We rent teaching robots by the week to schools and university labs, and they come back scuffed, dropped and half discharged.
We want a small two-legged humanoid robot with its own PC in its chest, for robotics courses.

1. Quantity: 100 a year. Price to us: about EUR 3,000 each. We pay no separate tooling bill.
2. It has 20 powered joints, so that courses can cover whole-body motion.
3. It walks, turns and squats on flat indoor floors, and carries 100 g on each hand.
4. Standing with its arms relaxed, it fits a compartment of our transport cases: 430 mm high, 270 mm wide and 130 mm deep.
5. It weighs no more than 2.5 kg with its battery, because pupils lift it.
6. Our chargers are for 7.2 V NiMH packs, so it runs on that voltage. We need 10 minutes of walking from a charge.
7. A teacher changes the battery without tools, and the PC stays on meanwhile.
8. The PC runs ordinary desktop software. It takes our classroom leads: 15-pin VGA, RJ45 network, two USB type A, and a 12 V adapter with a 5.5 x 2.1 mm plug.
9. It sees what is in front of it, can look around, and senses its own tilt.
10. One switch on the robot takes the drive from every joint at once. The student's work on the PC must not be lost.
11. It falls over from standing onto hard floors several times a day. That must not put it out of service.
12. Our workshop repairs it with hand tools. We will stock no more than three kinds of joint drive.

**Design reasoning**

**What the legs must lift**

I plan on 2.3 kg with the battery, plus 0.2 kg on the hands, so one foot carries 2.5 kg or 24.5 N. Walking puts all of it on one leg at every step. That settles the legs, and the legs settle most of the robot.

Twenty joints divide into six a leg, three an arm and two in the neck. With three kinds of drive allowed, I want one servo nearly everywhere: 38 x 19 x 38 mm, 0.9 N m at stall, 545°/s. I count on a third of the stall torque, 0.3 N m, for holding.

For the knee I compare a plain hinge with a linkage. The hinge needs half the torque because it turns through twice the angle. But then hip, knee and ankle must move in step on every squat, and any error tilts the sole. I choose two parallelograms per leg, with links of 57 mm between pivots. They keep the ankle plate parallel to the hip plate whatever the knee does, so a beginner's squat is one command. A gear pair on each side of the knee makes thigh and shank fold equally, up to 60° each.

The price is torque. The body drops by both links at once, so the knee needs 24.5 N x 0.114 m x sin 60° = 2.4 N m on one leg at full fold. The standard servo would stall at about 19°. The knee therefore gets a second kind, 2.8 N m at stall and 0.93 N m held. At 6.0 V, where the controller ends the walk, it stalls at 2.8 x 6.0 / 7.2 = 2.3 N m, so the software must stop one-legged folds short of 60°, at an angle to be set with the leg guards' mass. On two legs it can hold a squat to about 42° a link; deeper ones are for passing through.

At full fold each front link passes 1.21 N m through its gears. At a pitch radius of 8.75 mm that is 69 N on each of the two pairs. On teeth of module 0.5 and 3 mm width it makes 69 / (3 x 0.5 x 0.37) = 124 MPa. Acetal would not stand that, so the gears are C45 steel, hobbed and hardened, with 35 teeth at 17.5 mm centres.

**Two axes in a 38 mm cube**

Shoulder, hip and ankle each need roll and pitch close together. Servos in separate brackets would have sheet and clearance between them, which moves the axes further apart and lengthens the leg. Crossed and strapped together, two servos fill a 38 mm cube with their axes 19 mm apart. The axes don't intersect, and the software has to allow for that. The same pair of brackets, in left and right versions, makes all six blocks.

At the roll and pitch axes of hip and ankle, and at shoulder roll, elbow and head tilt, the driven bracket is a U with 45 mm between its cheeks. One cheek ends in an open fork that slides onto the horn and takes five M2 screws. At stall each screw carries 0.9 / 0.0075 / 5 = 24 N. The other cheek turns on an acetal pin screwed to the servo's far side. Without that pin the output spline would carry every side load. Shoulder pitch and head pan have no such pin. The head's pan servo carries the head on its output alone. At the shoulder a side blow on the arm would bend the spline, so an acetal thrust ring, the same as at hip yaw, sits in the 3.5 mm between servo and shoulder disc. It bears on a 1.2 mm plate that widens the servo's face, and is shimmed to the same play as the hips.

The other axes, with their loads:

- **Hip roll:** on one foot with loaded hands, about 2.1 kg hangs 34 mm off the axis, which is 0.70 N m. The servo can do that in a step but cannot hold it for long. At 6.0 V it stalls at 0.75 N m, too near to count on.
- **Hip pitch:** a 20° bow costs about 1.7 kg x 9.81 x 0.09 m x sin 20° = 0.51 N m, shared by two hips.
- **Hip yaw:** it only turns the leg, but the leg's tilt passes through it. An acetal thrust ring, 28 mm across, bears between floor and yoke and spares the spline. Each hip is shimmed to a play of 0.02 to 0.07 mm.
- **Ankles:** on one foot they stall once the weight is 0.9 / 24.5 = 37 mm off the axis. The sole reaches 50 mm forward, so its last 13 mm, or 19 mm at 6.0 V, help only on two feet.
- **Shoulder pitch:** with the arm straight out, 100 g at 172 mm takes 0.17 N m and the arm itself about 0.11. The foam on elbow and hand weighs 2.6 g and adds 0.004. The sum is just inside the 0.3 N m that I count on, and 10 g more on the hand would use up the rest, so the torque that the servo really holds has to be measured.
- **Shoulder roll and elbow:** about 0.23 and 0.10 N m.
- **Head:** about 80 g on two servos, so pan and tilt are lightly loaded.

**A PC, a battery and three servos in one chest**

A Pico-ITX board of 100 x 72 mm is to run desktop software. Laid flat over the hip yaw servos, it would take the whole plan of the torso and leave the battery no upright slot. Standing, it needs only width. The torso is 111 mm wide, 108 inside, and its frame is 70 mm deep. The PC and the power board stand on a tray at the back, and the battery stands in front. The two hip yaw servos sit on the floor and the head's pan servo hangs from the top. The shoulder pitch servos ride out in the shoulders, with their horns fixed to the torso. A 25 mm fan blows through the PC's heat sink and out of the left side's vents.

The pack is six NiMH cells of 2 Ah. Walking takes about 8 A and the PC 1.5 A, so it lasts 2 / 9.5 h, or 12.6 minutes. The chest door hangs on two hooks and is held by two thumb screws. Behind it the pack unplugs at an XT30. The 12 V inlet feeds the PC alone, so the PC stays on during a change if the adapter is plugged in first.

The servo rail and the PC's 5 V converter are separate. The right-hand switch on the torso's top opens the servo rail only. The servos have no brakes, so the robot then sinks to the floor.

VGA and network sockets face down behind the hips, so desk cables hang clear. The USB sockets face up behind the neck. A USB camera sits in the head, which pans ±80° and tilts ±30°. An inertial board lies on the shelf over the hip servos.

**What EUR 3,000 allows**

The frame has 44 different metal shapes. Even at EUR 2,000 a tool, cast or moulded brackets would put 44 x 2,000 / 100 = EUR 880 on each robot in the first year. So the frame is aluminium 5052 sheet, laser cut and bent, with no tools of its own. The links, most U brackets and the torso's sides are 1.5 mm, most other sheet is 1.2 mm, and the knee arms and shoulder discs are 2 mm. Bends have an inside radius of one thickness, and those that end inside a blank get a relief notch. M2 threads are tapped straight into the sheet, which gives at least three pitches. M3 goes into steel.

The covers are moulded foam: nine shapes, fourteen pieces, in cheap low-pressure moulds. They are taped on, so they peel off for repair. Bushes, pins and thrust rings are turned acetal. Servos, PC, camera, fan and battery are bought.

**Leads that bend all day**

Leg leads leave by a window low in each torso side and run down the outer rear of the leg. The loop at the hip is 55 mm between ties, where yaw, roll and pitch together take 51. At the knee the bundle is tied on both rear links, so it bends about the knee's axis. Arm leads loop behind the shoulder and enter through grommets in the top.

**Putting it together**

Servos are centred and strapped into blocks first. A shim and a thrust ring are laid on each shoulder disc before its block is screwed on. Each knee is built round its servo, then the hip and ankle are pivoted onto it. The legs are screwed to the shelf, followed by battery cradle, tray, sides and top. PC and power board go in from behind, and the back panel closes with no lead on it. Then the arms slide on, and the controller's plugs, the battery and the door go in from the front. To reach a worn elbow servo, the workshop takes out five horn screws and the pin's two, and the forearm slides off. The foam pad on the servo's end is peeled off and taped to the new one.

**Check against the brief**

- **100 a year, EUR 3,000:** not costed. Untooled sheet, cheap foam moulds and bought servos serve it. Quotes are needed before release, with the moulds inside the price.
- **20 joints:** met.
- **Walking, turning, squatting with 100 g a hand:** torques stay under stall at 7.2 V, but hip roll isn't shown at 6.0 V; gait and heating are to be tested down to there. The hands are rigid plates, so loads are hung or rested on them, not gripped.
- **Compartment:** met, at about 390 high, 257 wide over the foam on the elbows and 115 deep, in 430 x 270 x 130 mm. The leg guards must stay within that.
- **Mass:** not shown. On paper it is 2.32 of 2.5 kg, which leaves 0.18 kg for the leg guards, whose mass has to be worked out; the first robot is to be weighed with them.
- **7.2 V:** met, with six cells of 1.2 V; the buyer has to say whether the chargers take an XT30. **Ten minutes:** 12.6 calculated from the full 2 Ah, to be tested until the robot sits down.
- **Battery change:** met, with the adapter plugged in.
- **PC and sockets:** sockets met, with VGA, RJ45, two USB type A and a 5.5 x 2.1 mm inlet. The PC is a 1.6 GHz Atom with 1 GB of memory, so the courses' software has to be tried on it.
- **Camera, looking round, tilt sensing:** met.
- **Stop switch:** missed. It takes the drive from every joint and the PC runs on, but the robot folds up, and its weight can then pinch a pupil's fingers between the leg links. Before release, guards on each leg must keep fingers out of those gaps through the whole fold; their shape has to be worked out, and they may cost some of the 60°. The model doesn't have them.
- **Falls:** to be tested. With the arms relaxed, elbows and hands stand out furthest at the sides, so 8 mm of foam covers each elbow and 6 mm the back and tip of each hand. The thrust ring at the shoulder keeps the spline from being bent by a side blow, but leaves a pull on the servo's output: four to five times a blow on the elbow, and about ten times one on the hand. Blows from the front or from below still reach the spline, and the edges of forearm and hand are bare. Before release the robot must pass drop tests, which also have to show whether that servo's output survives these loads and its gears the twist, and whether the head's pan servo, which has no bearing, survives a blow on the helmet.
- **Drives:** met, with two kinds. The joints come apart with hand tools, but the controller and the power board have soldered leads. Spares of both must therefore be stocked with those leads on, so that the workshop cuts the tie on the battery lead, unplugs both at the XT30s and ties the new lead down again, without soldering.

Two weak spots stay open: the hip roll servos, which rule out long one-legged poses, and shoulders with almost no margin at full reach. Both need a stronger servo, as a third kind, unless the measured torques suffice and the buyer can do without such poses.

design.py (build123d, millimetres) builds the pieces and their assembly, and ends with product, the parts list, where each made piece names the folder of its shop programs. Its other words: bodies: what moves as one, the first standing still; joins: how the copies of a body hold; joints: a tree, each at 0 in the pose drawn; loops: pins that close a linkage; couples: gears, screws, belts and cables; cables: drawn only; order: each copy with the way it comes from, and how far; show: about six seconds of the product at work; yearly: how many are made in a year; spec: the ratings, loads, sizes and flows of such a product; drives: what moves each axis; tools: tool points with their payload; balances: it walks, flies, swims or balances. Part 1 of 4:

FILE: design.py
"""A 20-axis biped with a PC in its chest: bent aluminium brackets round bought servos, under foam covers.

The robot faces -y and its left side is +x. Limbs are laid out for the left side and mirrored.
"""

import functools
import math

from build123d import *


TOE_OUT, SPLAY, LEAN = 5.5, 3.5, 6.5
ARM_OUT, ELBOW_IN, NOD = 20, 24, 5

# Sheet: the inside radius of every bend is one thickness
THICK, SHEET, THIN = 2, 1.5, 1.2
SETBACK, THIN_SETBACK = 2 * SHEET, 2 * THIN
RELIEF = 1.5  # notch beside a bend that ends inside the blank
PIP_IN = 2.5  # relief holes, from the ends of a bend

# Screws and their holes. M2 is tapped in the sheet, three pitches long at least, and tightened to 0.1 N m; M3 goes into steel, with 0.8 N m.
M2, M2_CLEAR, M3, M3_CLEAR = 2, 2.2, 3, 3.2
PITCH = {M2: 0.4, M3: 0.5}
PAN_HEAD = (3, 0.6)  # JCIS 10-70 type 1 M2, diameter and height
FLAT_HEAD = 3.4  # JCIS 10-70 M2 countersunk, 90 degrees
WAFER_HEAD = (5.5, 0.8)  # M2, on plastics: 250 N make 12.5 MPa under it
CAP_HEAD = (3.8, 2)  # ISO 4762 M2
LOW_HEAD = (6.4, 1.3)
CLINCH_HOLE, LEAD_IN = 4.2, 0.3
CLINCH_NUT, CLINCH_SHANK, CLINCH_BITE = (6.3, 1.5), 0.9, 0.04

# Standard servo; its origin is the horn's face, its length runs along y
SERVO_L, SERVO_W, SERVO_H, SERVO_EDGE = 38, 19, 38, 0.8
HALF_W, HALF_H = SERVO_W / 2, SERVO_H / 2
SPAN = 45  # between the cheeks of every driven bracket
CHEEK = SPAN / 2
HORN_GAP = CHEEK - HALF_H
CASE_HOLE_X, CASE_HOLE_Y, CASE_HOLE_DEPTH = 7, 25, 6.5
CASE_SEAMS = (0.25, 0.85)  # of the height, from the top
CASE_SCREW, CASE_SCREW_AT = 3.4, 6.6  # heads of the screws that shut the case
LABEL, LABEL_Y = (14, 10, 0.2), 16.5
GROMMET, GROMMET_UP = (6.5, 0.8, 5), 6
LEAD_RECESS = (8, 4, 9)  # the grommet lies in it, 6.7 from a moving cheek, so the lead bends there and leaves flat on the case
SPLINE_D, SPLINE_TEETH, SPLINE_DEPTH = 5.9, 25, 0.3  # 25T servo spline
SHAFT_IN, SHAFT_THREAD = 12, 6.5
HORN_D, HORN_T, HORN_HUB, HORN_NECK, HORN_FLOOR = 20, 2, 9.5, (9, 3.2), 1.2
HORN_CIRCLE = 7.5
FORK_THROAT, FORK_LOBE = 5.1, 2.4
HUB_HOLE = 10
IDLER_D, IDLER_HOLE, IDLER_FLANGE, IDLER_SCREW, IDLER_END, IDLER_PLAY = 9.9, 10, (12.5, 1), 3, 8.5, 0.3
PILOT_D, PILOT_HOLE, PILOT_L, PILOT_DEPTH = 2.47, 2.5, 1.5, 2  # centres an idler in the servo's bottom
IDLER_SLOT = (8.6, 2.6)  # passes the pilot and both screws through a bracket
IDLER_SEAT = HALF_H + THIN
IDLER_TOP = CHEEK + SHEET + IDLER_PLAY

# Knee servo
KNEE_SERVO_L, KNEE_SERVO_W, KNEE_SERVO_H, KNEE_BOSS_H = 40, 20, 35, 1.7
KNEE_HOLE_X, KNEE_HOLE_Y = 7, 26.5

# Two servos crossed into a block; its origin is the block's centre
BLOCK_HOLE = (CASE_HOLE_Y - HALF_W, HALF_W - CASE_HOLE_X)
BLOCK_FLAT = IDLER_SEAT - THIN_SETBACK
BAND = (-4.5, 5.5)
LEAD_NOTCH, BLOCK_TOP, BLOCK_TAB = (11, 5.5, 13.5), 16.5, 6

# Yoke of hip and ankle; its origin is the roll axis
YOKE_H, YOKE_W, YOKE_KNEE = 40, 26, 8.5
YOKE_TIE, YOKE_TIE_ANGLE, TIE_HOLES = (7, 23), 45, 5.4  # the roll servo's lead is tied to the rear cheek through two holes so far apart

# Leg: two parallelograms; the origin is the knee's centre
LINK, LINK_HALF, LINK_FRONT, LINK_END = 57, 27, 9.5, 6
KNEE_PITCH, KNEE_BACK = 17.5, 22.5
FRONT_PIVOT = (-6, -12)  # from the pitch axis
REAR_PIVOT = (FRONT_PIVOT[0] + KNEE_BACK, FRONT_PIVOT[1] - KNEE_PITCH / 2)
PLATE_WEB_R, PLATE_WEB_ANGLE, PLATE_WEB_W, PLATE_DEPTH, PLATE_END = 45, 38, 9.5, 27, 7.5
THIGH_WEB, THIGH_BAR, SHANK_WEB = (20.5, 34.5), 26, (11, 37)  # from the knee pivot
LINK_ROOT, LINK_WAIST, LINK_WIDE = 7.9, 0.5, 7  # the root stays 0.35 clear of the other link's gear
REAR_WEB_Z, REAR_WEB_Y, REAR_END, REAR_WAIST = 18, (-11.5, 5), 5, 3.5
REAR_SCREWS = [(x, y) for x in (-12.5, 12.5) for y in (-8, 1.5)]
LINK_TIE_Z = 23.5  # a tie round the outer cheek holds the leg's leads on each rear link
KNEE_FRONT, KNEE_HALF, KNEE_H, KNEE_DEPTH, KNEE_SLOT = 11, 29.2, 32, 10.5, 13
HOLDER_H, HOLDER_BACK = 31, 1
HOLDER_SCREWS = [(x, z) for x in (-10, 10) for z in (-12.8, 12.8)]
KNEE_SCREWS = [(KNEE_BACK - KNEE_HOLE_Y, z) for z in (KNEE_HOLE_X, -KNEE_HOLE_X)]
CHEEK_PLAY, CHEEK_FOOT = 0.2, 9
GEAR_MODULE, GEAR_TEETH, GEAR_W, GEAR_BACKLASH = 0.5, 35, 3, 0.04
GEAR_SCREW, GEAR_SPREAD = 5, 60  # its two screws lie so many degrees each side of a tooth, so it fits one way round
PIVOT_D, BUSH_BORE, BUSH_SEAT, BUSH_GRIP, BUSH_FLANGE, BUSH_PLAY = 3.98, 4.1, 6, 0.06, 8, 0.2  # a 4 f9 shoulder; pressing closes the bore to 4.04
LINK_PIVOT, KNEE_PIVOT = (4, 2.5), (4, 3)  # lengths of the shoulder, which seats on steel and leaves the link free, and of the thread
PIVOT_HOLE = 4.1  # the knee pivot's shoulder passes the link and seats on the hardened gear: 1330 N on 5.4 mm2 make 250 MPa
LINK_GAP = LINK_HALF - SHEET - CHEEK - SHEET
KNEE_GAP = KNEE_HALF - SHEET - LINK_HALF

# Foot; its origin lies on the floor, under the pitch axis
SOLE_HALF, SOLE_OUT, SOLE_LIP, SOLE_LIP_Y = 34, 5.3, 5.8, (-40, 47.5)
SOLE_TOE, SOLE_HEEL = -51, 55
SOLE_SLOTS = [(-34, -17), (-9, 13), (21, 41)]
FOOT_HALF, FOOT_CROWN, FOOT_SHOULDER = 31.5, 23.5, 5.5
FOOT_ROWS = [(-58, 9), (-35, 12.7), (-12, 14.5), (12, 14.3), (35, 15), (58, 17)]  # y, height
FOOT_ENDS = [(THIN, 0, 0), (5, 0.9, 0.3), (9, 3.8, 1), (13, 9.5, 2.2), (17, 18, 4), (20, 26, 5.5)]  # z, and how far toe and heel fall back
FOOT_WELL, FOOT_SCALLOP = (26.5, -15.2, 48), 13

# Arm
UPPER_ARM, ARM_EDGES, ARM_SHOULDER, ARM_WEB_UP = 69, (-5.5, 24.5), 26, 13
ARM_SCREWS = [(x, y) for x in (2, 17) for y in (-10, 10)]
ARM_LEAD_SLOT, ARM_TIE_HOLES = ((13, -45), 13, 6.5), (1.8, [(7, -13.5), (8, -10.3)])
HOLDER_X, HOLDER_STRIP = (-7, 28.5), 4.8
HAND_BACK, HAND_Z, HAND_SLOT, HAND_TIP = 24.5, (-94, -36), (-83, -48), (17, -98)
HAND_EDGE = [(18, -94, 1), (15.5, -78), (13, -64.5, 4), (3.5, -56.5), (-4.5, -54, 2), (-5.5, -29, 5), (0, -14, 5)]
FINGERS_Y, FINGERS_L, FINGERS_ANGLE, FINGERS_Z = (-8, 19), 14, 55, -89
THUMB_Y, THUMB_Z, HAND_SCREWS = -17, (-73, -58), [(-10, -69), (10, -69)]
THUMB_EDGE = [(11, -58, 4), (3.5, -79, 8), (6, -89, 3), (13, -88, 3), (14, -70, 3)]
CAP_HALF, CAP_REACH, CAP_FOOT = 12, -14, 3.5
SHOULDER_HALF, SHOULDER_INSIDE = 19.5, 22.5
TAB_GAP = 0.2  # between the shoulder plate and the block's brackets, which keep it from turning
ELBOW_PAD = (17, 34, 8)  # it reaches 37.5 from the elbow's axis, and the back of the hand passes at 42.7
HAND_PAD = (-40, 6)  # its upper end, and its thickness

# Head; its origin is the tilt axis
NECK_H, NECK_W = 23.5, 18
FACE_Y, FACE_Z, BROW_HALF, BROW_Z = -20, (-10, 12), 15, SERVO_L - HALF_W + 0.2 + THIN
CAMERA, CAMERA_Z, CAMERA_POST, LENS_Z, LENS = (24.5, 20, 1.2), 17.5, 1.8, 14.5, (9, 6)
CAMERA_SCREWS = [(-10, 23.5), (10, 23.5)]
HELMET_HALF, HELMET_Y, HELMET_Z, HELMET_TAPER = 25.2, (-37.7, -2, 27.2), (9.5, 44), 0.025  # y: front, widest line, back
HELMET_POWERS = {"front": 2.3, "back": 3.2, "crown": 4.6}  # 2 is an ellipse, more is fuller
HELMET_ROOM = [(21, -11, 3), (21, 11, 3), (14, 19, 5), (-14, 19, 5), (-21, 11, 3), (-21, -11, 3), (-15.5, -24.5, 6), (0, -32, 9), (15.5, -24.5, 6)]
VISOR = [(-45, 21.5), (-2, 20.5, 14), (9, 8.5), (9, 0), (-45, 0)]
CHIN_ROWS = [(0, 20.3, -14, 6), (4, 19.2, -13.3, 5.8), (8, 17.2, -10.8, 5.6), (11.5, 14.3, -6.8, 5.3), (14.3, 10.6, -2.6, 4.8), (16.2, 6, 1, 3.8)]  # depth, half width, bottom, lip
MOUTH = (19, 8)  # how far out and up from the lip its corners lie
CHIN_EDGE = [(1, 0.1), (0.93, 0.42), (0.73, 0.74), (0.42, 0.96), (0, 1)]  # shares of the half width, and of the fall from corner to bottom
FLUTE_R, FLUTE_LIFT = 4, 0.4  # five flutes run down the chin, and fade out at both ends

# Torso; its origin is the middle of the floor plate's upper face
TORSO_HALF, TORSO_DEEP, TORSO_KINK, TORSO_H, TORSO_LEAN = 55.5, 35, 66, 114.5, 10
INNER_HALF = TORSO_HALF - SHEET
HIP_X, HIP_Y = 35, -4
LEG_DROP = 2 * (LINK - FRONT_PIVOT[1]) + KNEE_PITCH
TORSO_Z = THIN + 2 * YOKE_H + HORN_GAP + (LEG_DROP * math.cos(math.radians(LEAN)) - 2 * SERVO_W) * math.cos(math.radians(SPLAY))
SLOPE = (TORSO_H - TORSO_KINK) / math.cos(math.radians(TORSO_LEAN))
TOP_HALF = TORSO_HALF - SLOPE * math.sin(math.radians(TORSO_LEAN))
VENT, VENT_Z, VENT_PITCH, VENTS, KINK_SLOT = (42, 6), 18.5, 11.5, 4, 26
SIDE_PIP_Y, SIDE_PIP_UP = 27, 12  # small holes in the kink, and up the slope from it
LEG_WINDOW = (29, 6.5, 9.8)
SIDE_FOOT, SIDE_HEAD = 45.5, 37.5  # inner edges of the flanges
FLOOR_SCREWS, FLOOR_JOINT = [(49.5, y) for y in (-31, 31)], 0.2
THRUST_RING, THRUST_PLAY = (28, 20.1), 0.05  # outside and bore; with its shim it fills the gap between floor and hip yoke, and between the plate and the disc of a shoulder
SHIM = 0.5  # DIN 988 20 x 28; each gap is gauged, and shimmed with 0.2 to 0.8 in steps of 0.05 to a play of 0.02 to 0.07
THRUST_T = HORN_GAP - THIN - SHIM - THRUST_PLAY
TOP_SCREWS = [(40.5, -29), (40.5, 29)]  # the door hangs on the heads of the front pair
LOWER_ROW, UPPER_ROW, LUG_Z = 35.2, 60.2, (56.5, 64)  # heights of the screws in the sides, and of the lugs behind the upper ones
SHELF_SCREWS, CRADLE_LUG_SCREW = [(-15, LOWER_ROW), (4, LOWER_ROW)], (-20.5, UPPER_ROW)
TRAY_LUG_SCREWS = [(22, LOWER_ROW), (8, UPPER_ROW)]
SIDE_SCREWS = [*SHELF_SCREWS, CRADLE_LUG_SCREW, *TRAY_LUG_SCREWS]
YAW_FACE_SCREWS = [(HIP_X - CASE_HOLE_Y, HIP_Y + y) for y in (-CASE_HOLE_X, CASE_HOLE_X)]
SHELF_FRONT, SHELF_FLANGE, SHELF_LIP, SHELF_EAR = -14.8, 9, 46, (48, -19)
SHOULDER_UP, DISC_D, DISC_T, DISC_CIRCLE, DISC_SCREWS, HORN_WINDOW = 31, 38, THICK, 15.8, 6, 21  # the screws' heads stay 0.3 outside the thrust ring
PANEL_Y, PANEL_FLANGE, PANEL_SCREW_Y = TORSO_DEEP + THIN_SETBACK, 8.5, 32
PANEL_SCREW_Z, PANEL_SCREW_UP, PANEL_GAP, PANEL_SLOT = 9, 43, (29, 33), (13, 35)
DOOR_PLAY, BACK_PLAY = 0.3, 0.1  # on each side
DOOR_HOOK, HOOK_HOLE, DOOR_LIFT = (37, 44, -25), 4.1, 2.5  # inner and outer edge and end of each hook
KNOB, KNOB_ROUND, KNOB_AT = (11, 2.8), 1, (-25, 7)
KNOB_SPIGOT, KNOB_HOLE = (6, THIN + DOOR_PLAY), 6.3  # it passes the door and seats on the side
KNOB_BORE, KNOB_KNURL = 3.4, (3.48, 2.5)  # the screw's knurled neck is pressed into the knob
PORT_NOTCH = (35.5, 30, 28.5)  # half width, front edge in the floor, and height in the back panel
LEAD_GROMMET = (10, 7, 14, 1.5, 2)  # hole, bore, flange, groove and flange's thickness
ARM_LEAD_HOLE, NECK_LEAD_HOLE = (35.7, 0), (0, 28.5)  # outside the sweep of the neck yoke
SWITCH_AT, SWITCH_HOLE, SWITCH_BEZEL, SWITCH_DEPTH = (29, -27), 9, (12, 1.6), 8
BULKHEAD_Y, BULKHEAD_HALF, BULKHEAD_FOOT, BULKHEAD_FLANGE = -9.7, 29, 59, (19, -22)
BULKHEAD_HEAD = 110.5
BULKHEAD_SCREWS = [(x, -17.5) for x in (-14, 14)]
STRAP_HALF, STRAP_LEG, STRAP_SCREWS = 9, 11, [(x, 69) for x in (-5, 5)]
BATTERY, BATTERY_Y = (87, 18.6, 55), SHELF_FRONT - THIN - 0.1  # six 4/5 FA cells, 18 x 43
CRADLE_DEPTH, CRADLE_PLAY, CRADLE_SCREWS = 19, 0.5, [(x, -24) for x in (-14, 14)]
CRADLE_LIP, CRADLE_LID = 33, 27  # half widths of its bottom and its top
DRIVER_HOLE = 6
CRADLE_H = BATTERY[2] + CRADLE_PLAY + 2 * THIN
BATTERY_PAD, PAD_GRIP, DOOR_PAD_X = (10, 25, 2), 0.5, 30  # all four are squeezed by the grip
CRADLE_HALF = BATTERY[0] / 2 + BATTERY_PAD[2] - PAD_GRIP + THIN
LINE_SOCKET, LINE_SOCKET_AT = 12, (-1, -30)  # length of the XT30 socket on its tail, and where its mouth lies on the cradle
PACK_FUSE, PACK_FUSE_X = (6, 22), 21  # 5 x 20 in its sleeve, in the pack's red lead
TAIL_TIE, TAIL_TONGUE = (-40.5, 74), (6, 9, 4)  # the tail is tied to a tongue of the cradle: its neck, its head and their height

# Tray of the PC and the power board
TRAY_Y, TRAY_STANDOFF = 12, 6
TRAY_FOOT, TRAY_FOOT_SCREWS, TRAY_SHELF_SCREWS = (44, 23), [(x, 19) for x in (-20, 20)], [(x, 34) for x in (-40, 40)]
TRAY_HEAD, TRAY_NOTCH = (42.5, 80), (22, 108)  # half widths and heights: the leads pass beside its head and through its notch
TRAY_TAB, TRAY_TAB_X, TAB_PLAY = 6, 28, 0.1  # two tabs locate the top
TRAY_WINDOWS = [((0, 17.5), (70, 19)), ((0, 90), (62, 24))]  # middle and size: behind the memory and the power board
SINK_WINDOW = (20, 38.7, 70.7)  # its far edge, bottom and top
FAN, FAN_T, FAN_HOLES, FAN_HOLE, FAN_BORE, FAN_HUB, FAN_BLADES = 25, 10, 20, 2.8, 22.6, 14, 7
FAN_AT, FAN_LUG = (-37, -1.9, 52.7), 5  # middle of its outlet; it draws through the right vents, and the air leaves by the left
INLET_AT, INLET_THREAD, INLET_TONGUE, INLET_NUT = (-27, 39.5), 8, 6.5, (11, 2)  # socket for a 5.5 x 2.1 barrel plug

# Covers
CHEST_BACK = [(0, -3.5, 300), (56.5, 1, 6), (56.5, 66, 60), (48.3, 115.5, 4), (0, 118.5, 300)]
CHEST_FRONT = [(0, 1.5, 300), (52.5, 8.5, 6), (52.5, 66, 60), (44, 110.5, 4), (0, 111, 300)]
CHEST_ROWS = [(-8, 13), (30, 14), (66, 13.6), (96, 11.3), (124, 8.3)]  # z, thickness in the middle
CHEST_FALL, CHEST_EDGE = 5.3, 2.5
SCALLOP = (18, 114.6)  # radius and floor of the finger's way to each switch
BACK_FULLER, BACK_FALL, PORT_POCKET = 2.2, 3, 10.8  # the back cover hides the sockets
PAD_HALF, PAD_SIDE, PAD_MIDDLE, PAD_T, PAD_FALL, PAD_Z = 28.5, 17, 22.5, 9.5, 5, -2.5
SHOULDER_EDGE = [(-21, 16, 2), (-21, 25.5, 2), (2, 25.3, 120), (26, 22.5, 3.5), (30, -2, 80), (29.5, -24, 2), (15, -24, 2)]
SHOULDER_CROWN, SHOULDER_ROUND = 3, 1.5

# Boards
BOARD_T = 1.6
PC, PC_Z, PC_HOLES = (100, 72), 41, (94, 66)  # Pico-ITX
CONTROLLER, CONTROLLER_Z, CONTROLLER_HOLES, BOARD_STANDOFF = (52, 48), 85, (44, 40), 4
POWER, POWER_Z, POWER_HOLES = (84, 31), 94.5, (76, 23)
FUSE_HOLDER, FUSE_PINS = (-3.2, -11.2), (3.4, 9.92)  # Keystone 3568 for a MINI blade fuse: its first pin on the power board, and its pin pattern
FUSE_WINDOW = (8, 15)  # in the back panel, under the cover: 2 clear all round the fuse's head
USB_X, USB_WINDOW = 25.5, (16, 8.5)
SENSOR, SENSOR_AT, SENSOR_POST = (29, 24), (37, -1.5), 10
SENSOR_HOLES = [(11.5, -9), (11.5, 9), (-11.5, 9)]
BOARD_CORNER = 2
PROCESSOR = ((8, 11.5), (40, 22, 2))  # place and size, on the side toward the tray
SINK, SINK_BASE, SINK_FINS, SINK_FIN, SINK_SCREW = (50, 23, 24), 3, 8, 0.8, 22.5
PORT_BOARD, PORT_RISE = ((-8, -25), (52, 22)), 12  # it holds the plugs behind the sweep of the hips
VIDEO, NETWORK = ((0, -30), (31, 12, 12.5)), ((-25.5, -26.5), (16, 21, 13.5))  # DE-15 and RJ45
PC_CARDS = {"memory": ((0, -18), (67.6, 30, 3.8), -2.2), "flash": ((0, 8.7), (42.8, 36.4, 3.3), 4.1)}  # SO-DIMM, CompactFlash: place, size, middle's height
CARD_SOCKETS = [((0, -3.25, -2.2), (71, 5.5, 4.4)), ((0, -9, 3.9), (46, 6, 4.6))]
PLUGS = {"XT30": (5, 13.1), "wire": (6, 0), "XH": (2.5, 7.1), "PH": (2, 6.1), "servo": (2.54, 1.5)}  # pitch, and from the pins to the socket's mouth
HOUSINGS = {"XT30": (5.2, 8), "XH": (4, 2.7), "PH": (3.6, 2), "servo": (2.4, 14)}  # of a plug: thickness, and how far it stands out
SOCKETS = {  # middle, kind, poles; no two on a board are alike, but for the PC's two USB sockets
    "controller": {"supply": ((-11.5, -19.5), "wire", 2), "serial": ((0, -20), "PH", 3), "usb": ((12, -20), "PH", 4), "sensor": ((8.6, -13.8), "PH", 5), "monitor": ((-14.7, 21), "PH", 2)},
    "power": {"battery": ((23, -12.6), "wire", 2), "servos": ((9, -3), "XT30", 2), "pc": ((-11.5, -10.5), "XH", 2), "ports": ((-24, -11), "PH", 6),
              "switches": ((-32.5, -1.5), "XH", 4), "inlet": ((-20, -1.5), "XH", 3), "monitor": ((-10.5, -1.5), "PH", 2)},
    "sensor": {"bus": ((1.5, -7.5), "PH", 5)},
    "pc": {"supply": ((-27, 21), "XH", 2), "ports": ((-32, 2), "PH", 6), "serial": ((-38, 30), "PH", 3), "usb": ((-39, 14), "PH", 4), "camera": ((29, 24), "PH", 4), "fan": ((40, 6), "PH", 2)}}
SIDE_HEADERS = [(21, (5.5 - k) * PLUGS["servo"][0]) for k in range(12)]  # and their mirror images
TOP_HEADERS = [((k - 2.5) * PLUGS["servo"][0], 19) for k in range(6)]
HEADER_PIN, CONTACT_GRIP = (0.64, 0.64, 6), 0.02
ARM_HEADERS, LEG_HEADERS, HEAD_HEADERS = (0, 1, 2), (11, 10, 9, 8, 7, 6), (3, 2)  # those in use

# Wiring
WIRE, DATA_CABLE, WIRE_GAP = 1.2, 2, 0.1
PLUG_WIRES = {"XT30": 2.4, "XH": 1.4, "PH": WIRE, "servo": WIRE}
TAIL_WIRE = 3  # each 1.5 mm2 wire of the battery's tail runs in a glass-silk sleeve
TIE_W, TIE_T, TIE_HEAD = 2.5, 0.8, (3.5, 3, 3.5)

# Drives: N m and degrees a second; a third of the stall torque may be held for long
SERVO_RATING = {"rated": 0.3, "peak": 0.9, "speed": 545}
KNEE_RATING = {"rated": 0.93, "peak": 2.8, "speed": 430}
KNEE_FOLD, YOKE_SWING = 120, 25


# Features that the pieces share
def beside(x):
    """Sketch plane in y and z; it extrudes toward +x."""
    return Plane.YZ.offset(x)


def across(y):
    """Sketch plane in x and z; it extrudes toward -y."""
    return Plane.XZ.offset(-y)


def rearward(y):
    """The same plane seen from behind; it extrudes toward +y."""
    return Plane((0, y, 0), (-1, 0, 0), (0, 1, 0))


def level(z):
    return Plane.XY.offset(z)


def both_sides(inner, thick):
    return beside(inner), beside(-inner - thick)


def polar(radius, angle):
    return radius * math.cos(math.radians(angle)), radius * math.sin(math.radians(angle))


def turned(points, angle):
    c, s = polar(1, angle)
    return [(p[0] * c - p[1] * s, p[0] * s + p[1] * c, *p[2:]) for p in points]


def whole(half):
    """A symmetric outline from its right half."""
    return half + [(-p[0], *p[1:]) for p in reversed(half) if p[0]]


def corners(size, y=0):
    return [(i * size[0] / 2, y + k * size[1] / 2) for i in (-1, 1) for k in (-1, 1)]


def outline(points):
    """A face inside the points; a third number rounds that corner."""
    spots, rounds = [Vector(p[0], p[1]) for p in points], []
    for k, (point, here) in enumerate(zip(points, spots)):
        if len(point) == 2:
            rounds.append((here,))
            continue
        back, on = (spots[k - 1] - here).normalized(), (spots[(k + 1) % len(spots)] - here).normalized()
        half = math.acos(back.dot(on)) / 2
        reach, rise = point[2] / math.tan(half), point[2] / math.sin(half) - point[2]
        rounds.append((here + back * reach, here + (back + on).normalized() * rise, here + on * reach))
    edges = []
    for this, following in zip(rounds, rounds[1:] + rounds[:1]):
        if len(this) == 3:
            edges.append(Edge.make_three_point_arc(*this))
        if (following[0] - this[-1]).length > 1e-6:
            edges.append(Edge.make_line(this[-1], following[0]))
    face = Face(Wire(edges))
    return face if face.normal_at().Z > 0 else -face


def fork(angle):
    """Outline of the open end that slides onto a horn; the bracket lies toward angle. It starts on the clockwise side."""
    wide, lobe, throat = HORN_CIRCLE + FORK_LOBE, FORK_LOBE, FORK_THROAT
    half = [(0, -wide), (-lobe, -wide, lobe), (-lobe, -throat, lobe), (throat, -throat, throat)]
    return turned(half + [(p[0], -p[1], *p[2:]) for p in reversed(half)], angle)


def fork_holes(angle):
    return [polar(HORN_CIRCLE, angle + 45 * k) for k in range(-2, 3)]


def ring(radius, count, start=0):
    return [polar(radius, start + 360 * k / count) for k in range(count)]


def round_end(radius, start, end):
    """Outline round the origin, anticlockwise from one angle to the other."""
    steps = math.ceil((end - start) / 90)
    step = (end - start) / steps
    turns = [(*polar(radius / math.cos(math.radians(step / 2)), start + step * (k + 0.5)), radius) for k in range(steps)]
    return [polar(radius, start), *turns, polar(radius, end)]


def holes(diameter, spots):
    with Locations(*spots):
        Circle(diameter / 2, mode=Mode.SUBTRACT)


def slot(centre, length, width):
    with Locations(centre):
        SlotOverall(length, width, mode=Mode.SUBTRACT)


def idler_slot(centre, angle):
    with Locations(centre):
        SlotOverall(*IDLER_SLOT, rotation=angle, mode=Mode.SUBTRACT)


def gear_screws(tooth):
    """tooth: the angle at which the tooth between them stands."""
    return [polar(GEAR_SCREW, tooth + s * GEAR_SPREAD) for s in SIDES]


def countersink(plane, spots):
    with Locations(plane), Locations(*spots):
        Cone(M2_CLEAR / 2, FLAT_HEAD / 2, (FLAT_HEAD - M2_CLEAR) / 2, align=(Align.CENTER, Align.CENTER, Align.MAX), mode=Mode.SUBTRACT)


def setback(angle, thick):
    return 2 * thick * math.tan(math.radians(angle / 2))


def bend(start, end, first, second, thick=SHEET, gaps=(), pips=True):
    """The bend between two walls that leave the outer corner start-end toward first and second.
    gaps: slots along it, measured from start; pips: a relief hole near each end, or at these places."""
    start, end, first, second = Vector(start), Vector(end), Vector(first).normalized(), Vector(second).normalized()
    along, length, angle = (end - start).normalized(), (end - start).length, 180 - first.get_angle(second)
    inward = (second - first * second.dot(first)).normalized()
    root = start + first * setback(angle, thick)
    axis = Axis(root + inward * 2 * thick, inward.cross(first))
    marks = [0, *(mark for gap in gaps for mark in gap), length]
    for a, b in zip(marks[::2], marks[1::2]):
        section = [root + along * a, root + along * b, root + along * b + inward * thick, root + along * a + inward * thick]
        revolve(Face(Wire.make_polygon(section)), axis, angle)
    if pips:
        outward = -(first + second).normalized()
        with Locations(*[Plane(axis.position + along * s + outward * 1.5 * thick, z_dir=outward) for s in ((PIP_IN, length - PIP_IN) if pips is True else pips)]):
            Cone(0.35 * thick, 0.7 * thick, 1.6 * thick, mode=Mode.SUBTRACT)


X, Y, Z = Vector(1, 0, 0), Vector(0, 1, 0), Vector(0, 0, 1)
UP, DOWN = (Align.CENTER, Align.CENTER, Align.MIN), (Align.CENTER, Align.CENTER, Align.MAX)
SIDES = (1, -1)
piece = functools.cache


# Servo block of shoulder, hip and ankle
@piece
def make_block_front_left():
    notch_x, notch_low, notch_high = LEAD_NOTCH
    low, high = BAND
    with BuildPart() as bracket:
        with BuildSketch(across(-HALF_H)):
            add(outline([(-BLOCK_FLAT, low), (BLOCK_FLAT, low, 2), (BLOCK_FLAT, notch_low), (notch_x, notch_low, 2), (notch_x, notch_high, 2),
                         (BLOCK_FLAT, notch_high), (BLOCK_FLAT, BLOCK_TOP), (10.5, BLOCK_TOP, 3), (1, high, 3), (-BLOCK_FLAT, high)]))
            holes(M2_CLEAR, [(BLOCK_HOLE[0], -BLOCK_HOLE[1])])
        extrude(amount=THIN)
        with BuildSketch(beside(HALF_H)):  # seat of the pitch idler, notched for the lead
            add(outline([(-BLOCK_FLAT, 0), (-3, 0, 3), (-3, BLOCK_TOP, 3), (-BLOCK_FLAT, BLOCK_TOP), (-BLOCK_FLAT, notch_high),
                         (-16, notch_high, 1), (-16, notch_low, 1), (-BLOCK_FLAT, notch_low)]))
            idler_slot((-HALF_W, HALF_W), 90)
        extrude(amount=THIN)
        with BuildSketch(beside(-IDLER_SEAT)):
            add(outline([(-BLOCK_FLAT, low), (BLOCK_TAB - IDLER_SEAT, low, 1.5), (BLOCK_TAB - IDLER_SEAT, high, 1.5), (-BLOCK_FLAT, high)]))
        extrude(amount=THIN)
        bend((IDLER_SEAT, -IDLER_SEAT, 0), (IDLER_SEAT, -IDLER_SEAT, BLOCK_TOP), -X, Y, THIN, [(notch_low, notch_high)], (notch_low - 2, (notch_high + BLOCK_TOP) / 2))
        bend((-IDLER_SEAT, -IDLER_SEAT, low), (-IDLER_SEAT, -IDLER_SEAT, high), X, Y, THIN)
    return bracket.part


@piece
def make_block_rear_left():
    """Straps the far ends of both servos and seats the roll idler."""
    low, high = BAND[0] - 1, BAND[1]
    with BuildPart() as bracket:
        with BuildSketch(across(IDLER_SEAT)):
            add(outline([(-BLOCK_FLAT, high), (-BLOCK_FLAT, low), (-16, low), (-16, -16, 6), (-3, -16, 6), (-3, low, 3), (BLOCK_FLAT, low), (BLOCK_FLAT, high)]))
            holes(M2_CLEAR, [(BLOCK_HOLE[0], -BLOCK_HOLE[1])])
            idler_slot((-HALF_W, -HALF_W), 90)
        extrude(amount=THIN)
        with BuildSketch(*both_sides(HALF_H, THIN)):
            add(outline([(BLOCK_FLAT, low), (BLOCK_FLAT, high), (12, high, 2), (12, low, 2)]))
            holes(M2_CLEAR, [BLOCK_HOLE])
        extrude(amount=THIN)
        for s in SIDES:
            bend((s * IDLER_SEAT, IDLER_SEAT, low), (s * IDLER_SEAT, IDLER_SEAT, high), -s * X, -Y, THIN, pips=False)
            countersink(Plane((s * IDLER_SEAT, *BLOCK_HOLE), z_dir=s * X), [(0, 0)])  # the side plate's nuts pass over these
    return bracket.part


# Leg
@piece
def make_yoke_left():
    inner, outer, top = HALF_W - YOKE_W / 2, HALF_W + YOKE_W / 2, YOKE_H - SETBACK
    flank = [(inner, top), (outer, top), (outer, YOKE_KNEE, 12)]
    with BuildPart() as yoke:
        with BuildSketch(across(-CHEEK)):
            add(outline(flank + fork(45) + [(inner, 10.5, 1)]))
            holes(M2_CLEAR, fork_holes(45))
        extrude(amount=SHEET)
        with BuildSketch(across(CHEEK + SHEET)):
            add(outline(flank + round_end(IDLER_END, 135, 315)[::-1] + [(inner, 8.5, 2)]))
            holes(IDLER_HOLE, [(0, 0)])
            with Locations(YOKE_TIE):
                holes(M3_CLEAR, ring(TIE_HOLES / 2, 2, YOKE_TIE_ANGLE + 90))
        extrude(amount=SHEET)
        with BuildSketch(level(YOKE_H - SHEET)):  # four holes pass the hip's horn screws, four are tapped for the sole
            with Locations((HALF_W, 0)):
                Rectangle(YOKE_W, SPAN - 2 * SHEET)
                holes(HUB_HOLE, [(0, 0)])
                holes(M2_CLEAR, ring(HORN_CIRCLE, 4, 45))
                holes(M2, ring(HORN_CIRCLE, 4))
        extrude(amount=SHEET)
        for s in SIDES:
            bend((inner, s * (CHEEK + SHEET), YOKE_H), (outer, s * (CHEEK + SHEET), YOKE_H), -s * Y, -Z)
    return yoke.part


@piece
def make_side_plate_left():
    """Turned by the pitch servo of hip or ankle; carries the pivots of both links. Its origin is the pitch axis."""
    flat, half = PLATE_WEB_R - SETBACK, PLATE_WEB_W / 2
    tail = turned([(flat, half), (flat, -half)], -PLATE_WEB_ANGLE)
    belly = [(tail[1][0] - 4, -PLATE_DEPTH, 2), (-5, -PLATE_DEPTH, 6), (-11.5, -14, 6)]
    web = Plane.XY.rotated((-PLATE_WEB_ANGLE, 0, 0))
    with BuildPart() as plate:
        with BuildSketch(beside(-CHEEK - SHEET)):
            add(outline(tail + belly + fork(-90) + [(10.5, -4, 3)]))
            holes(M2_CLEAR, fork_holes(-90))
            holes(CLINCH_HOLE, [FRONT_PIVOT, REAR_PIVOT])
        extrude(amount=SHEET)
        with BuildSketch(beside(CHEEK)):
            add(outline(tail + belly + round_end(PLATE_END, 45, 160)[::-1]))
            holes(IDLER_HOLE, [(0, 0)])
            holes(CLINCH_HOLE, [FRONT_PIVOT, REAR_PIVOT])
        extrude(amount=SHEET)
        with BuildSketch(web.location * across(PLATE_WEB_R).location):
            Rectangle(SPAN - 2 * SHEET, PLATE_WEB_W)
        extrude(amount=SHEET)
        for s in SIDES:
            bend(*[web.from_local_coords((s * (CHEEK + SHEET), PLATE_WEB_R, z)) for z in (-half, half)], -s * X, -web.y_dir)
    return plate.part


def front_link(web, bar, inner_back, outer_back, tooth):
    """A channel from the knee pivot (the origin) up to the side plate; web: its ends, bar: the lower edge between them, tooth: how its gears are clocked."""
    flat, notch = SETBACK - LINK_FRONT, -LINK_ROOT
    front = [(-5, LINK + 3.5), (notch, LINK - 3, 3), (notch, web[1] + RELIEF), (flat, web[1] + RELIEF), (flat, web[0] - RELIEF), (notch, web[0] - RELIEF)]
    head = [(LINK_END, LINK - 6, 3), (LINK_END, LINK + LINK_END, LINK_END), (-3.3, LINK + LINK_END, 3)]
    root = round_end(LINK_ROOT, 180, 360)
    half = LINK_HALF - SETBACK
    with BuildPart() as link:
        for plane, back in zip(both_sides(LINK_HALF - SHEET, SHEET), (outer_back, inner_back)):
            with BuildSketch(plane):
                add(outline(front[1:] + root + back + [(LINK_WAIST, LINK - 9, 3)] + head))
                holes(BUSH_SEAT, [(0, LINK)])
                holes(PIVOT_HOLE, [(0, 0)])
                holes(M2_CLEAR, gear_screws(tooth))
            extrude(amount=SHEET)
        with BuildSketch(across(SHEET - LINK_FRONT)):
            lower = [(half, web[0])] + ([(half - 3, web[0]), (half - 5, bar, 1.5)] if bar > web[0] else [])
            add(outline(whole([(half, web[1])] + lower)))
        extrude(amount=SHEET)
        for s in SIDES:
            bend((s * LINK_HALF, -LINK_FRONT, web[0]), (s * LINK_HALF, -LINK_FRONT, web[1]), -s * X, Y)
            countersink(Plane((s * LINK_HALF, 0, 0), s * Y, s * X), gear_screws(tooth))
    return link.part


LINK_SCOOP = [(LINK_ROOT, 9, 2), (LINK_WAIST, 15, 9)]  # rear edge of the inner cheeks


@piece
def make_thigh_link_left():
    return front_link(THIGH_WEB, THIGH_BAR, LINK_SCOOP, [(LINK_ROOT, 6, 5), (LINK_WIDE, 10), (LINK_WIDE, 33, 2), (LINK_WAIST, 38, 2)], 90)


@piece
def make_shank_link_left():
    """Drawn with the ankle up, as the thigh link is with the hip."""
    notch = [(LINK_WIDE, 16, 1), (LINK_WIDE - 2.5, 20.5, 4), (LINK_WIDE, 25, 1)]
    return front_link(SHANK_WEB, SHANK_WEB[0], LINK_SCOOP, [(LINK_ROOT, 6, 5), (LINK_WIDE, 10), *notch, (LINK_WIDE, 33, 2), (LINK_WAIST, 38, 2)], -90)


@piece
def make_rear_link():
    """Its origin is the knee servo's axis; the notch passes the front link's pivot when the leg folds."""
    front, back = REAR_WEB_Y
    low = REAR_WEB_Z + SETBACK
    with BuildPart() as link:
        with BuildSketch(*both_sides(LINK_HALF - SHEET, SHEET)):
            add(outline([(front, low), (back, low), (back, low + 4, 5), (REAR_WAIST, low + 8, 5), (REAR_WAIST, LINK - 9, 5), (REAR_END, LINK - 5, 5),
                         (REAR_END, LINK + REAR_END, REAR_END), (-3, LINK + REAR_END, 4), (front, 52, 3), (front, 44, 2), (-7, 40.5, 3), (-7, 33, 3), (front, 29, 2)]))
            holes(BUSH_SEAT, [(0, LINK)])
        extrude(amount=SHEET)
        with BuildSketch(level(REAR_WEB_Z)):
            with Locations((0, (front + back) / 2)):
                Rectangle(2 * (LINK_HALF - SETBACK), back - front)
            holes(M2_CLEAR, REAR_SCREWS)
        extrude(amount=SHEET)
        for s in SIDES:
            bend((s * LINK_HALF, front, REAR_WEB_Z), (s * LINK_HALF, back, REAR_WEB_Z), -s * X, Z)
    return link.part


@piece
def make_knee_frame():
    half, flat = KNEE_H / 2, SETBACK - KNEE_FRONT
    with BuildPart() as frame:
        with BuildSketch(across(SHEET - KNEE_FRONT)):
            Rectangle(2 * (KNEE_HALF - SETBACK), KNEE_H)
            holes(M2_CLEAR, HOLDER_SCREWS)
        extrude(amount=SHEET)
        with BuildSketch(*both_sides(KNEE_HALF - SHEET, SHEET)):
            add(outline([(flat, -half), (KNEE_DEPTH, -half, 4), (KNEE_DEPTH, half, 4), (flat, half)]))
            holes(BUSH_SEAT, ring(KNEE_PITCH / 2, 2, 90))
        extrude(amount=SHEET)
        for s in SIDES:
            bend((s * KNEE_HALF, -KNEE_FRONT, -half), (s * KNEE_HALF, -KNEE_FRONT, half), -s * X, Y, gaps=[(half - KNEE_SLOT / 2, half + KNEE_SLOT / 2)])
        countersink(across(-KNEE_FRONT), HOLDER_SCREWS)
    return frame.part


@piece
def make_knee_holder():
    """Holds the knee servo's case to the knee frame; countersunk screws leave it no play to turn in."""
    front, outer, half = SHEET - KNEE_FRONT, KNEE_SERVO_H / 2 + SHEET, KNEE_SERVO_W / 2
    with BuildPart() as holder:
        with BuildSketch(across(front + SHEET)):
            flat = outer - SETBACK
            add(outline(whole([(flat - 2, -HOLDER_H / 2, 1.5), (flat, -half), (flat, half), (flat - 2, HOLDER_H / 2, 1.5)])))
            holes(M2, HOLDER_SCREWS)
        extrude(amount=SHEET)
        with BuildSketch(*both_sides(KNEE_SERVO_H / 2, SHEET)):
            add(outline([(front + SETBACK, -half), (HOLDER_BACK, -half, 2), (HOLDER_BACK, half, 2), (front + SETBACK, half)]))
            holes(M2_CLEAR, KNEE_SCREWS)
        extrude(amount=SHEET)
        for s in SIDES:
            bend((s * outer, front, -half), (s * outer, front, half), -s * X, Y, pips=False)
            countersink(Plane((s * outer, 0, 0), Y, s * X), KNEE_SCREWS)
    return holder.part


@piece
def make_knee_cheek_left():
    """One of the pair on which the rear thigh link turns about the knee servo."""
    front, back = REAR_WEB_Y
    inner = KNEE_SERVO_H / 2 + CHEEK_PLAY
    outer, flat = inner + SHEET, REAR_WEB_Z - SETBACK
    with BuildPart() as cheek:
        with BuildSketch(beside(inner)):
            add(outline([(back, flat), (front, flat), (front, 10, 3), *round_end(IDLER_END, 195, 390), (back, 12, 3)]))
            holes(IDLER_HOLE, [(0, 0)])
        extrude(amount=SHEET)
        with BuildSketch(level(REAR_WEB_Z - SHEET)):
            add(outline([(outer - SETBACK, front), (outer - SETBACK, back), (CHEEK_FOOT, back, 2), (CHEEK_FOOT, front, 2)]))
            holes(M2, [p for p in REAR_SCREWS if p[0] > 0])
        extrude(amount=SHEET)
        bend((outer, front, REAR_WEB_Z), (outer, back, REAR_WEB_Z), -X, -Z, pips=False)
    return cheek.part


@piece
def make_knee_arm_left():
    """Takes the knee servo's horn to the rear shank link; at the servo's stall its web is twisted to 94 MPa."""
    front, back = REAR_WEB_Y
    flat, horn_side, idler_side = 2 * THICK - REAR_WEB_Z, -CHEEK - THICK, CHEEK + SHEET
    foot = [(back, flat + 2, 2), (back, flat), (front, flat), (front, -10.5, 3)]
    with BuildPart() as arm:
        with BuildSketch(beside(horn_side)):
            add(outline(foot + fork(-90) + [(HORN_CIRCLE + FORK_LOBE, -6, 6)]))
            holes(M2_CLEAR, fork_holes(-90))
        extrude(amount=THICK)
        with BuildSketch(beside(idler_side - THICK)):
            add(outline(foot + round_end(IDLER_END, -25, 165)[::-1]))
            holes(IDLER_HOLE, [(0, 0)])
        extrude(amount=THICK)
        with BuildSketch(level(-REAR_WEB_Z)):
            with Locations(((horn_side + idler_side) / 2, (front + back) / 2)):
                Rectangle(idler_side - horn_side - 4 * THICK, back - front)
            holes(M2, REAR_SCREWS)
        extrude(amount=THICK)
        for s, x in zip(SIDES, (idler_side, horn_side)):
            bend((x, front, -REAR_WEB_Z), (x, back, -REAR_WEB_Z), -s * X, Z, THICK, pips=False)
    return arm.part


def sole_screws(side):
    return [(x - side * SOLE_OUT, y + HALF_W) for x, y in ring(HORN_CIRCLE, 4)]


@piece
def make_sole():
    """Drilled for the yoke of either leg."""
    front, back = SOLE_LIP_Y
    flat = SOLE_HALF - THIN_SETBACK
    with BuildPart() as sole:
        with BuildSketch():
            add(outline(whole([(0, SOLE_TOE - 1, 110), (flat - 1, SOLE_TOE + 5, 5), (flat, front), (flat, back), (flat - 7, SOLE_HEEL, 6)])))
            holes(M2_CLEAR, sole_screws(1) + sole_screws(-1))
        extrude(amount=THIN)
        with BuildSketch(*both_sides(SOLE_HALF - THIN, THIN)):
            add(outline([(front, THIN_SETBACK), (back, THIN_SETBACK), (back, SOLE_LIP, 2), (front, SOLE_LIP, 2)]))
        extrude(amount=THIN)
        for s in SIDES:
            bend((s * SOLE_HALF, front, 0), (s * SOLE_HALF, back, 0), -s * X, Z, THIN, [(a - front, b - front) for a, b in SOLE_SLOTS])
        countersink(Plane((0, 0, 0), X, -Z), [(x, -y) for x, y in sole_screws(1) + sole_screws(-1)])
    return sole.part


# Arm
@piece
def make_shoulder_disc():
    with BuildPart() as disc:
        with BuildSketch():
            Circle(DISC_D / 2)
            holes(HUB_HOLE, [(0, 0)])
            holes(M2_CLEAR, ring(HORN_CIRCLE, 4, 45) + ring(DISC_CIRCLE, DISC_SCREWS))
        extrude(amount=DISC_T)
    return disc.part


@piece
def make_shoulder_plate():
    """Widens the face of the pitch servo for the thrust ring, level with the front bracket's tab; its origin is the pitch axis, and it fits either side."""
    edge, low, end = BLOCK_TAB - IDLER_SEAT + HALF_W + TAB_GAP, BAND[1] - HALF_W + TAB_GAP, SERVO_L - HALF_W
    with BuildPart() as plate:
        with BuildSketch(beside(-THIN / 2)):
            Circle(THRUST_RING[0] / 2)
            add(outline([(0, low), (end, low, 2), (end, HALF_W, 2), (0, HALF_W)]))
            add(outline([(edge, low, 1.5), (edge, -20), (-20, -20), (-20, low)]), mode=Mode.SUBTRACT)
            holes(HUB_HOLE, [(0, 0)])
            holes(M2_CLEAR, [(CASE_HOLE_Y, CASE_HOLE_X)])
        extrude(amount=THIN)
    return plate.part


@piece
def make_shoulder_cap():
    """Carries the shoulder's cover; its origin is the block's centre, and it is drilled for either side."""
    outer, top = IDLER_SEAT + THIN, HALF_H + THIN
    with BuildPart() as cap:
        with BuildSketch(level(HALF_H)):
            add(outline([(outer - THIN_SETBACK, -CAP_HALF), (outer - THIN_SETBACK, CAP_HALF), (CAP_REACH, CAP_HALF, 3), (CAP_REACH, -CAP_HALF, 3)]))
        extrude(amount=THIN)
        with BuildSketch(beside(IDLER_SEAT)):
            add(outline(whole([(CAP_HALF + 1, CAP_FOOT, 2), (CAP_HALF + 1, 14.5, 2), (CAP_HALF, top - THIN_SETBACK)])))
            holes(M2_CLEAR, [(s * HALF_W, HALF_W + k * IDLER_SCREW) for s in SIDES for k in SIDES])
        extrude(amount=THIN)
        bend((outer, -CAP_HALF, top), (outer, CAP_HALF, top), -X, -Z, THIN, pips=False)
    return cap.part

@piece
def make_upper_arm_left():
    """Its origin is the shoulder's roll axis."""
    inner, outer = ARM_EDGES
    web = ARM_WEB_UP - UPPER_ARM
    flank = [(inner, web + SETBACK), (outer, web + SETBACK), (outer, -ARM_SHOULDER, 6)]
    with BuildPart() as arm:
        with BuildSketch(across(-CHEEK)):
            add(outline(flank + fork(-45)[::-1] + [(inner, -8.5, 2)]))
            holes(M2_CLEAR, fork_holes(-45))
        extrude(amount=SHEET)
        with BuildSketch(across(CHEEK + SHEET)):
            add(outline(flank + round_end(IDLER_END, 28, 205) + [(inner, -9, 5)]))
            holes(IDLER_HOLE, [(0, 0)])
            slot(*ARM_LEAD_SLOT)
            holes(*ARM_TIE_HOLES)
        extrude(amount=SHEET)
        with BuildSketch(level(web)):
            with Locations(((inner + outer) / 2, 0)):
                Rectangle(outer - inner, SPAN - 2 * SHEET)
            holes(M2_CLEAR, ARM_SCREWS)
        extrude(amount=SHEET)
        for s in SIDES:
            bend((inner, s * (CHEEK + SHEET), web), (outer, s * (CHEEK + SHEET), web), -s * Y, Z, gaps=[(9.5, 20.5)])
    return arm.part


@piece
def make_elbow_holder_left():
    """Its origin is the elbow's axis."""
    inner, outer = HOLDER_X
    flat = ARM_WEB_UP - THIN_SETBACK
    with BuildPart() as holder:
        with BuildSketch(across(-HALF_H)):
            add(outline([(outer, flat), (inner, flat), (inner, HOLDER_STRIP, 2), (20, HOLDER_STRIP, 1), (22, HOLDER_STRIP - 1, 1), (outer, HOLDER_STRIP - 1, 3)]))
            holes(M2_CLEAR, [(CASE_HOLE_Y, CASE_HOLE_X), (16.5, CASE_HOLE_X)])
        extrude(amount=THIN)
        with BuildSketch(across(IDLER_SEAT)):
            add(outline([(outer, flat), (inner, flat), (inner, -7, 6), (12, -7, 5), (19, -9.5, 3), (outer, -9.5, 2.5)]))
            holes(M2_CLEAR, [(CASE_HOLE_Y, s * CASE_HOLE_X) for s in SIDES])
            idler_slot((0, 0), 90)
        extrude(amount=THIN)
        with BuildSketch(level(ARM_WEB_UP - THIN)):
            with Locations(((inner + outer) / 2, 0)):
                Rectangle(outer - inner, 2 * BLOCK_FLAT)
            holes(M2, ARM_SCREWS)
        extrude(amount=THIN)
        for s in SIDES:
            bend((inner, s * IDLER_SEAT, ARM_WEB_UP), (outer, s * IDLER_SEAT, ARM_WEB_UP), -s * Y, -Z, THIN, [(12, 23)])
    return holder.part


@piece
def make_forearm_left():
    """Forearm and back of the hand in one; its origin is the elbow's axis."""
    low, high = HAND_Z
    flat, half = HAND_BACK - SETBACK, CHEEK - SHEET
    wrist = [(HAND_BACK - 0.5, -22, 6), (HAND_BACK - 0.5, high + RELIEF, 1.5), (flat, high + RELIEF), (flat, low), *HAND_EDGE]
    with BuildPart() as forearm:
        with BuildSketch(across(-CHEEK)):
            add(outline(wrist + fork(-45)))
            holes(M2_CLEAR, fork_holes(-45))
        extrude(amount=SHEET)
        with BuildSketch(across(CHEEK + SHEET)):
            add(outline(wrist + round_end(IDLER_END, 33, 235)[::-1]))
            holes(IDLER_HOLE, [(0, 0)])
        extrude(amount=SHEET)
        with BuildSketch(beside(HAND_BACK - SHEET)):
            add(outline(whole([(*HAND_TIP, 2), (half, low), (half, high)])))
            holes(M2_CLEAR, HAND_SCREWS)
        extrude(amount=SHEET)
        for s in SIDES:
            bend((HAND_BACK, s * (CHEEK + SHEET), low), (HAND_BACK, s * (CHEEK + SHEET), high), -s * Y, -X, gaps=[[z - low for z in HAND_SLOT]])
    return forearm.part


@piece
def make_hand_left():
    """Thumb and fingers, inside the forearm."""
    (low, high), (front, rear) = THUMB_Z, FINGERS_Y
    back, flat, root = HAND_BACK - SHEET, THUMB_Y + THIN_SETBACK, setback(FINGERS_ANGLE, THIN)
    fingers = Plane((back, 0, FINGERS_Z), Y, -X).rotated((0, FINGERS_ANGLE, 0))
    with BuildPart() as hand:
        with BuildSketch(beside(back - THIN)):
            add(outline([(flat, low), (front, low - 5, 3), (front, FINGERS_Z + root), (rear, FINGERS_Z + root), (rear, high, 3), (flat, high)]))
            holes(M2, HAND_SCREWS)
        extrude(amount=THIN)
        with BuildSketch(across(THUMB_Y + THIN)):
            add(outline([(back - THIN_SETBACK, high), *THUMB_EDGE, (back - THIN_SETBACK - 2, low), (back - THIN_SETBACK, low)]))
        extrude(amount=THIN)
        with BuildSketch(fingers):
            add(outline([(front, root), (rear, root), (rear, FINGERS_L, 2), (front + 2, FINGERS_L, 3)]))
        extrude(amount=THIN)
        bend((back, THUMB_Y, low), (back, THUMB_Y, high), Y, -X, THIN, pips=False)
        bend((back, front, FINGERS_Z), (back, rear, FINGERS_Z), Z, fingers.y_dir, THIN, pips=False)
    return hand.part


# Head
@piece
def make_neck_yoke():
    half, flat = NECK_W / 2, SETBACK - NECK_H
    with BuildPart() as yoke:
        with BuildSketch(beside(CHEEK)):
            add(outline([(half, -3), (half, flat), (-half, flat), (-half, -3)] + fork(-90)))
            holes(M2_CLEAR, fork_holes(-90))
        extrude(amount=SHEET)
        with BuildSketch(beside(-CHEEK - SHEET)):
            add(outline([(-half, flat), (half, flat), *round_end(half, 0, 180)]))
            holes(IDLER_HOLE, [(0, 0)])
        extrude(amount=SHEET)
        with BuildSketch(level(-NECK_H)):
            Rectangle(SPAN - 2 * SHEET, NECK_W)
            holes(HUB_HOLE, [(0, 0)])
            holes(M2_CLEAR, ring(HORN_CIRCLE, 4, 45))
        extrude(amount=SHEET)
        for s in SIDES:
            bend((s * (CHEEK + SHEET), -half, -NECK_H), (s * (CHEEK + SHEET), half, -NECK_H), -s * X, Z)
    return yoke.part


@piece
def make_head_frame():
    low, high = FACE_Z
    flat = FACE_Y + THIN_SETBACK
    arm = [(-3.5, 28, 2), (-10.5, 28, 2), (-10.5, 17, 3), (flat + 1, high), (flat, high), (flat, low)]
    with BuildPart() as frame:
        with BuildSketch(across(FACE_Y + THIN)):
            add(outline(whole([(BLOCK_FLAT, low), (BLOCK_FLAT, high), (BROW_HALF, high + 1, 1), (BROW_HALF, BROW_Z - THIN_SETBACK)])))
            holes(M2, CAMERA_SCREWS)
            slot((0, LENS_Z), 11, 6)  # the camera's lead
        extrude(amount=THIN)
        with BuildSketch(beside(HALF_H)):
            add(outline(arm + [(-5, low, 2), (-5, 5, 3), (-3.5, 9, 3)]))
            holes(M2_CLEAR, [(-CASE_HOLE_X, CASE_HOLE_Y)])
        extrude(amount=THIN)
        with BuildSketch(beside(-IDLER_SEAT)):
            add(outline(arm + [(6.5, low, 6), (6.5, 6, 5), (-3.5, 14, 3)]))
            holes(M2_CLEAR, [(-CASE_HOLE_X, CASE_HOLE_Y)])
            idler_slot((0, 0), 0)
        extrude(amount=THIN)
        with BuildSketch(level(BROW_Z - THIN)):  # the helmet is taped to this
            add(outline(whole([(BROW_HALF, flat), (BROW_HALF, -3, 3)])))
        extrude(amount=THIN)
        for s in SIDES:
            bend((s * IDLER_SEAT, FACE_Y, low), (s * IDLER_SEAT, FACE_Y, high), -s * X, Y, THIN)
            countersink(Plane((s * IDLER_SEAT, -CASE_HOLE_X, CASE_HOLE_Y), z_dir=s * X), [(0, 0)])
        bend((-BROW_HALF, FACE_Y, BROW_Z), (BROW_HALF, FACE_Y, BROW_Z), -Z, Y, THIN, pips=False)
    return frame.part


# Torso
def slope(side=1, out=0):
    """The outer face of a side's leaning part: x runs along y, y up the slope from the kink."""
    kink = TORSO_KINK + out * math.tan(math.radians(TORSO_LEAN / 2))
    return Plane((side * (TORSO_HALF + out), 0, kink), side * Y, side * X).rotated((0, -side * TORSO_LEAN, 0))


@piece
def make_torso_side():
    """The left one."""
    upper, kink, head = slope(), setback(TORSO_LEAN, SHEET), setback(90 - TORSO_LEAN, SHEET)
    gaps = [(TORSO_DEEP + y - wide / 2, TORSO_DEEP + y + wide / 2) for y, wide in ((-SIDE_PIP_Y, SHEET), (0, KINK_SLOT), (SIDE_PIP_Y, SHEET))]
    with BuildPart() as side:
        with BuildSketch(beside(INNER_HALF)):
            add(outline(whole([(TORSO_DEEP, SETBACK), (TORSO_DEEP, TORSO_KINK - kink)])))
            for k in range(VENTS):
                slot((0, VENT_Z + k * VENT_PITCH), *VENT)
            with Locations((0, LEG_WINDOW[2])):
                RectangleRounded(*LEG_WINDOW[:2], 2.5, mode=Mode.SUBTRACT)
            with Locations((0, TORSO_KINK)):
                RectangleRounded(KINK_SLOT, 6, 1, mode=Mode.SUBTRACT)
            holes(SHEET, mirrored([(SIDE_PIP_Y, TORSO_KINK - kink)]))
            holes(M2_CLEAR, SIDE_SCREWS)
            holes(M2, [(PANEL_SCREW_Y, PANEL_SCREW_Z)])
            holes(CLINCH_HOLE, [KNOB_AT])
        extrude(amount=SHEET)
        with BuildSketch(upper):
            add(outline(whole([(TORSO_DEEP, kink), (TORSO_DEEP, SLOPE - head)])))
            with Locations((0, SHOULDER_UP)):
                holes(HORN_WINDOW, [(0, 0)])
                holes(M2, ring(DISC_CIRCLE, DISC_SCREWS))
            holes(M2, [(s * PANEL_SCREW_Y, PANEL_SCREW_UP) for s in SIDES])
            holes(SHEET, mirrored([(SIDE_PIP_Y, kink), (SIDE_PIP_Y, SIDE_PIP_UP)]))
        extrude(amount=-SHEET)
        for z, edge, flat, screws in ((0, SIDE_FOOT, TORSO_HALF - SETBACK, FLOOR_SCREWS), (TORSO_H - SHEET, SIDE_HEAD, TOP_HALF - head, TOP_SCREWS)):
            with BuildSketch(level(z)):
                add(outline([(flat, -TORSO_DEEP), (flat, TORSO_DEEP), (edge, TORSO_DEEP, 2), (edge, -TORSO_DEEP, 2)]))
                holes(M2, screws)
                if z:
                    holes(LEAD_GROMMET[2] + 0.6, [ARM_LEAD_HOLE])
            extrude(amount=SHEET)
        bend((TORSO_HALF, -TORSO_DEEP, 0), (TORSO_HALF, TORSO_DEEP, 0), -X, Z)
        bend((TORSO_HALF, -TORSO_DEEP, TORSO_KINK), (TORSO_HALF, TORSO_DEEP, TORSO_KINK), -Z, upper.y_dir, gaps=gaps, pips=False)
        bend((TOP_HALF, -TORSO_DEEP, TORSO_H), (TOP_HALF, TORSO_DEEP, TORSO_H), -upper.y_dir, -X)
    return side.part


def mirrored(spots):
    return [(s * x, y) for x, y in spots for s in SIDES]


@piece
def make_floor():
    """One half; it is screwed to its leg's yaw servo, and lies the other way up on the right."""
    notch_half, notch_front, _ = PORT_NOTCH
    inner, outer = FLOOR_JOINT / 2, TORSO_HALF - 1
    with BuildPart() as floor:
        with BuildSketch():
            add(outline([(inner, -TORSO_DEEP), (outer, -TORSO_DEEP, 2), (outer, TORSO_DEEP, 2), (notch_half, TORSO_DEEP, 1), (notch_half, notch_front, 2), (inner, notch_front)]))
            holes(HUB_HOLE, [(HIP_X, HIP_Y)])
            holes(M2_CLEAR, FLOOR_SCREWS + YAW_FACE_SCREWS)
            holes(M2, [p for p in CRADLE_SCREWS + TRAY_FOOT_SCREWS if p[0] > 0])
        extrude(amount=-THIN)
    return floor.part


def yaw_screws():
    return [(HIP_X, HIP_Y + s * IDLER_SCREW) for s in SIDES] + [(HIP_X - CASE_HOLE_Y, HIP_Y + CASE_HOLE_X)]


def sensor_posts():
    return [(SENSOR_AT[0] + x, SENSOR_AT[1] + y) for x, y in SENSOR_HOLES]
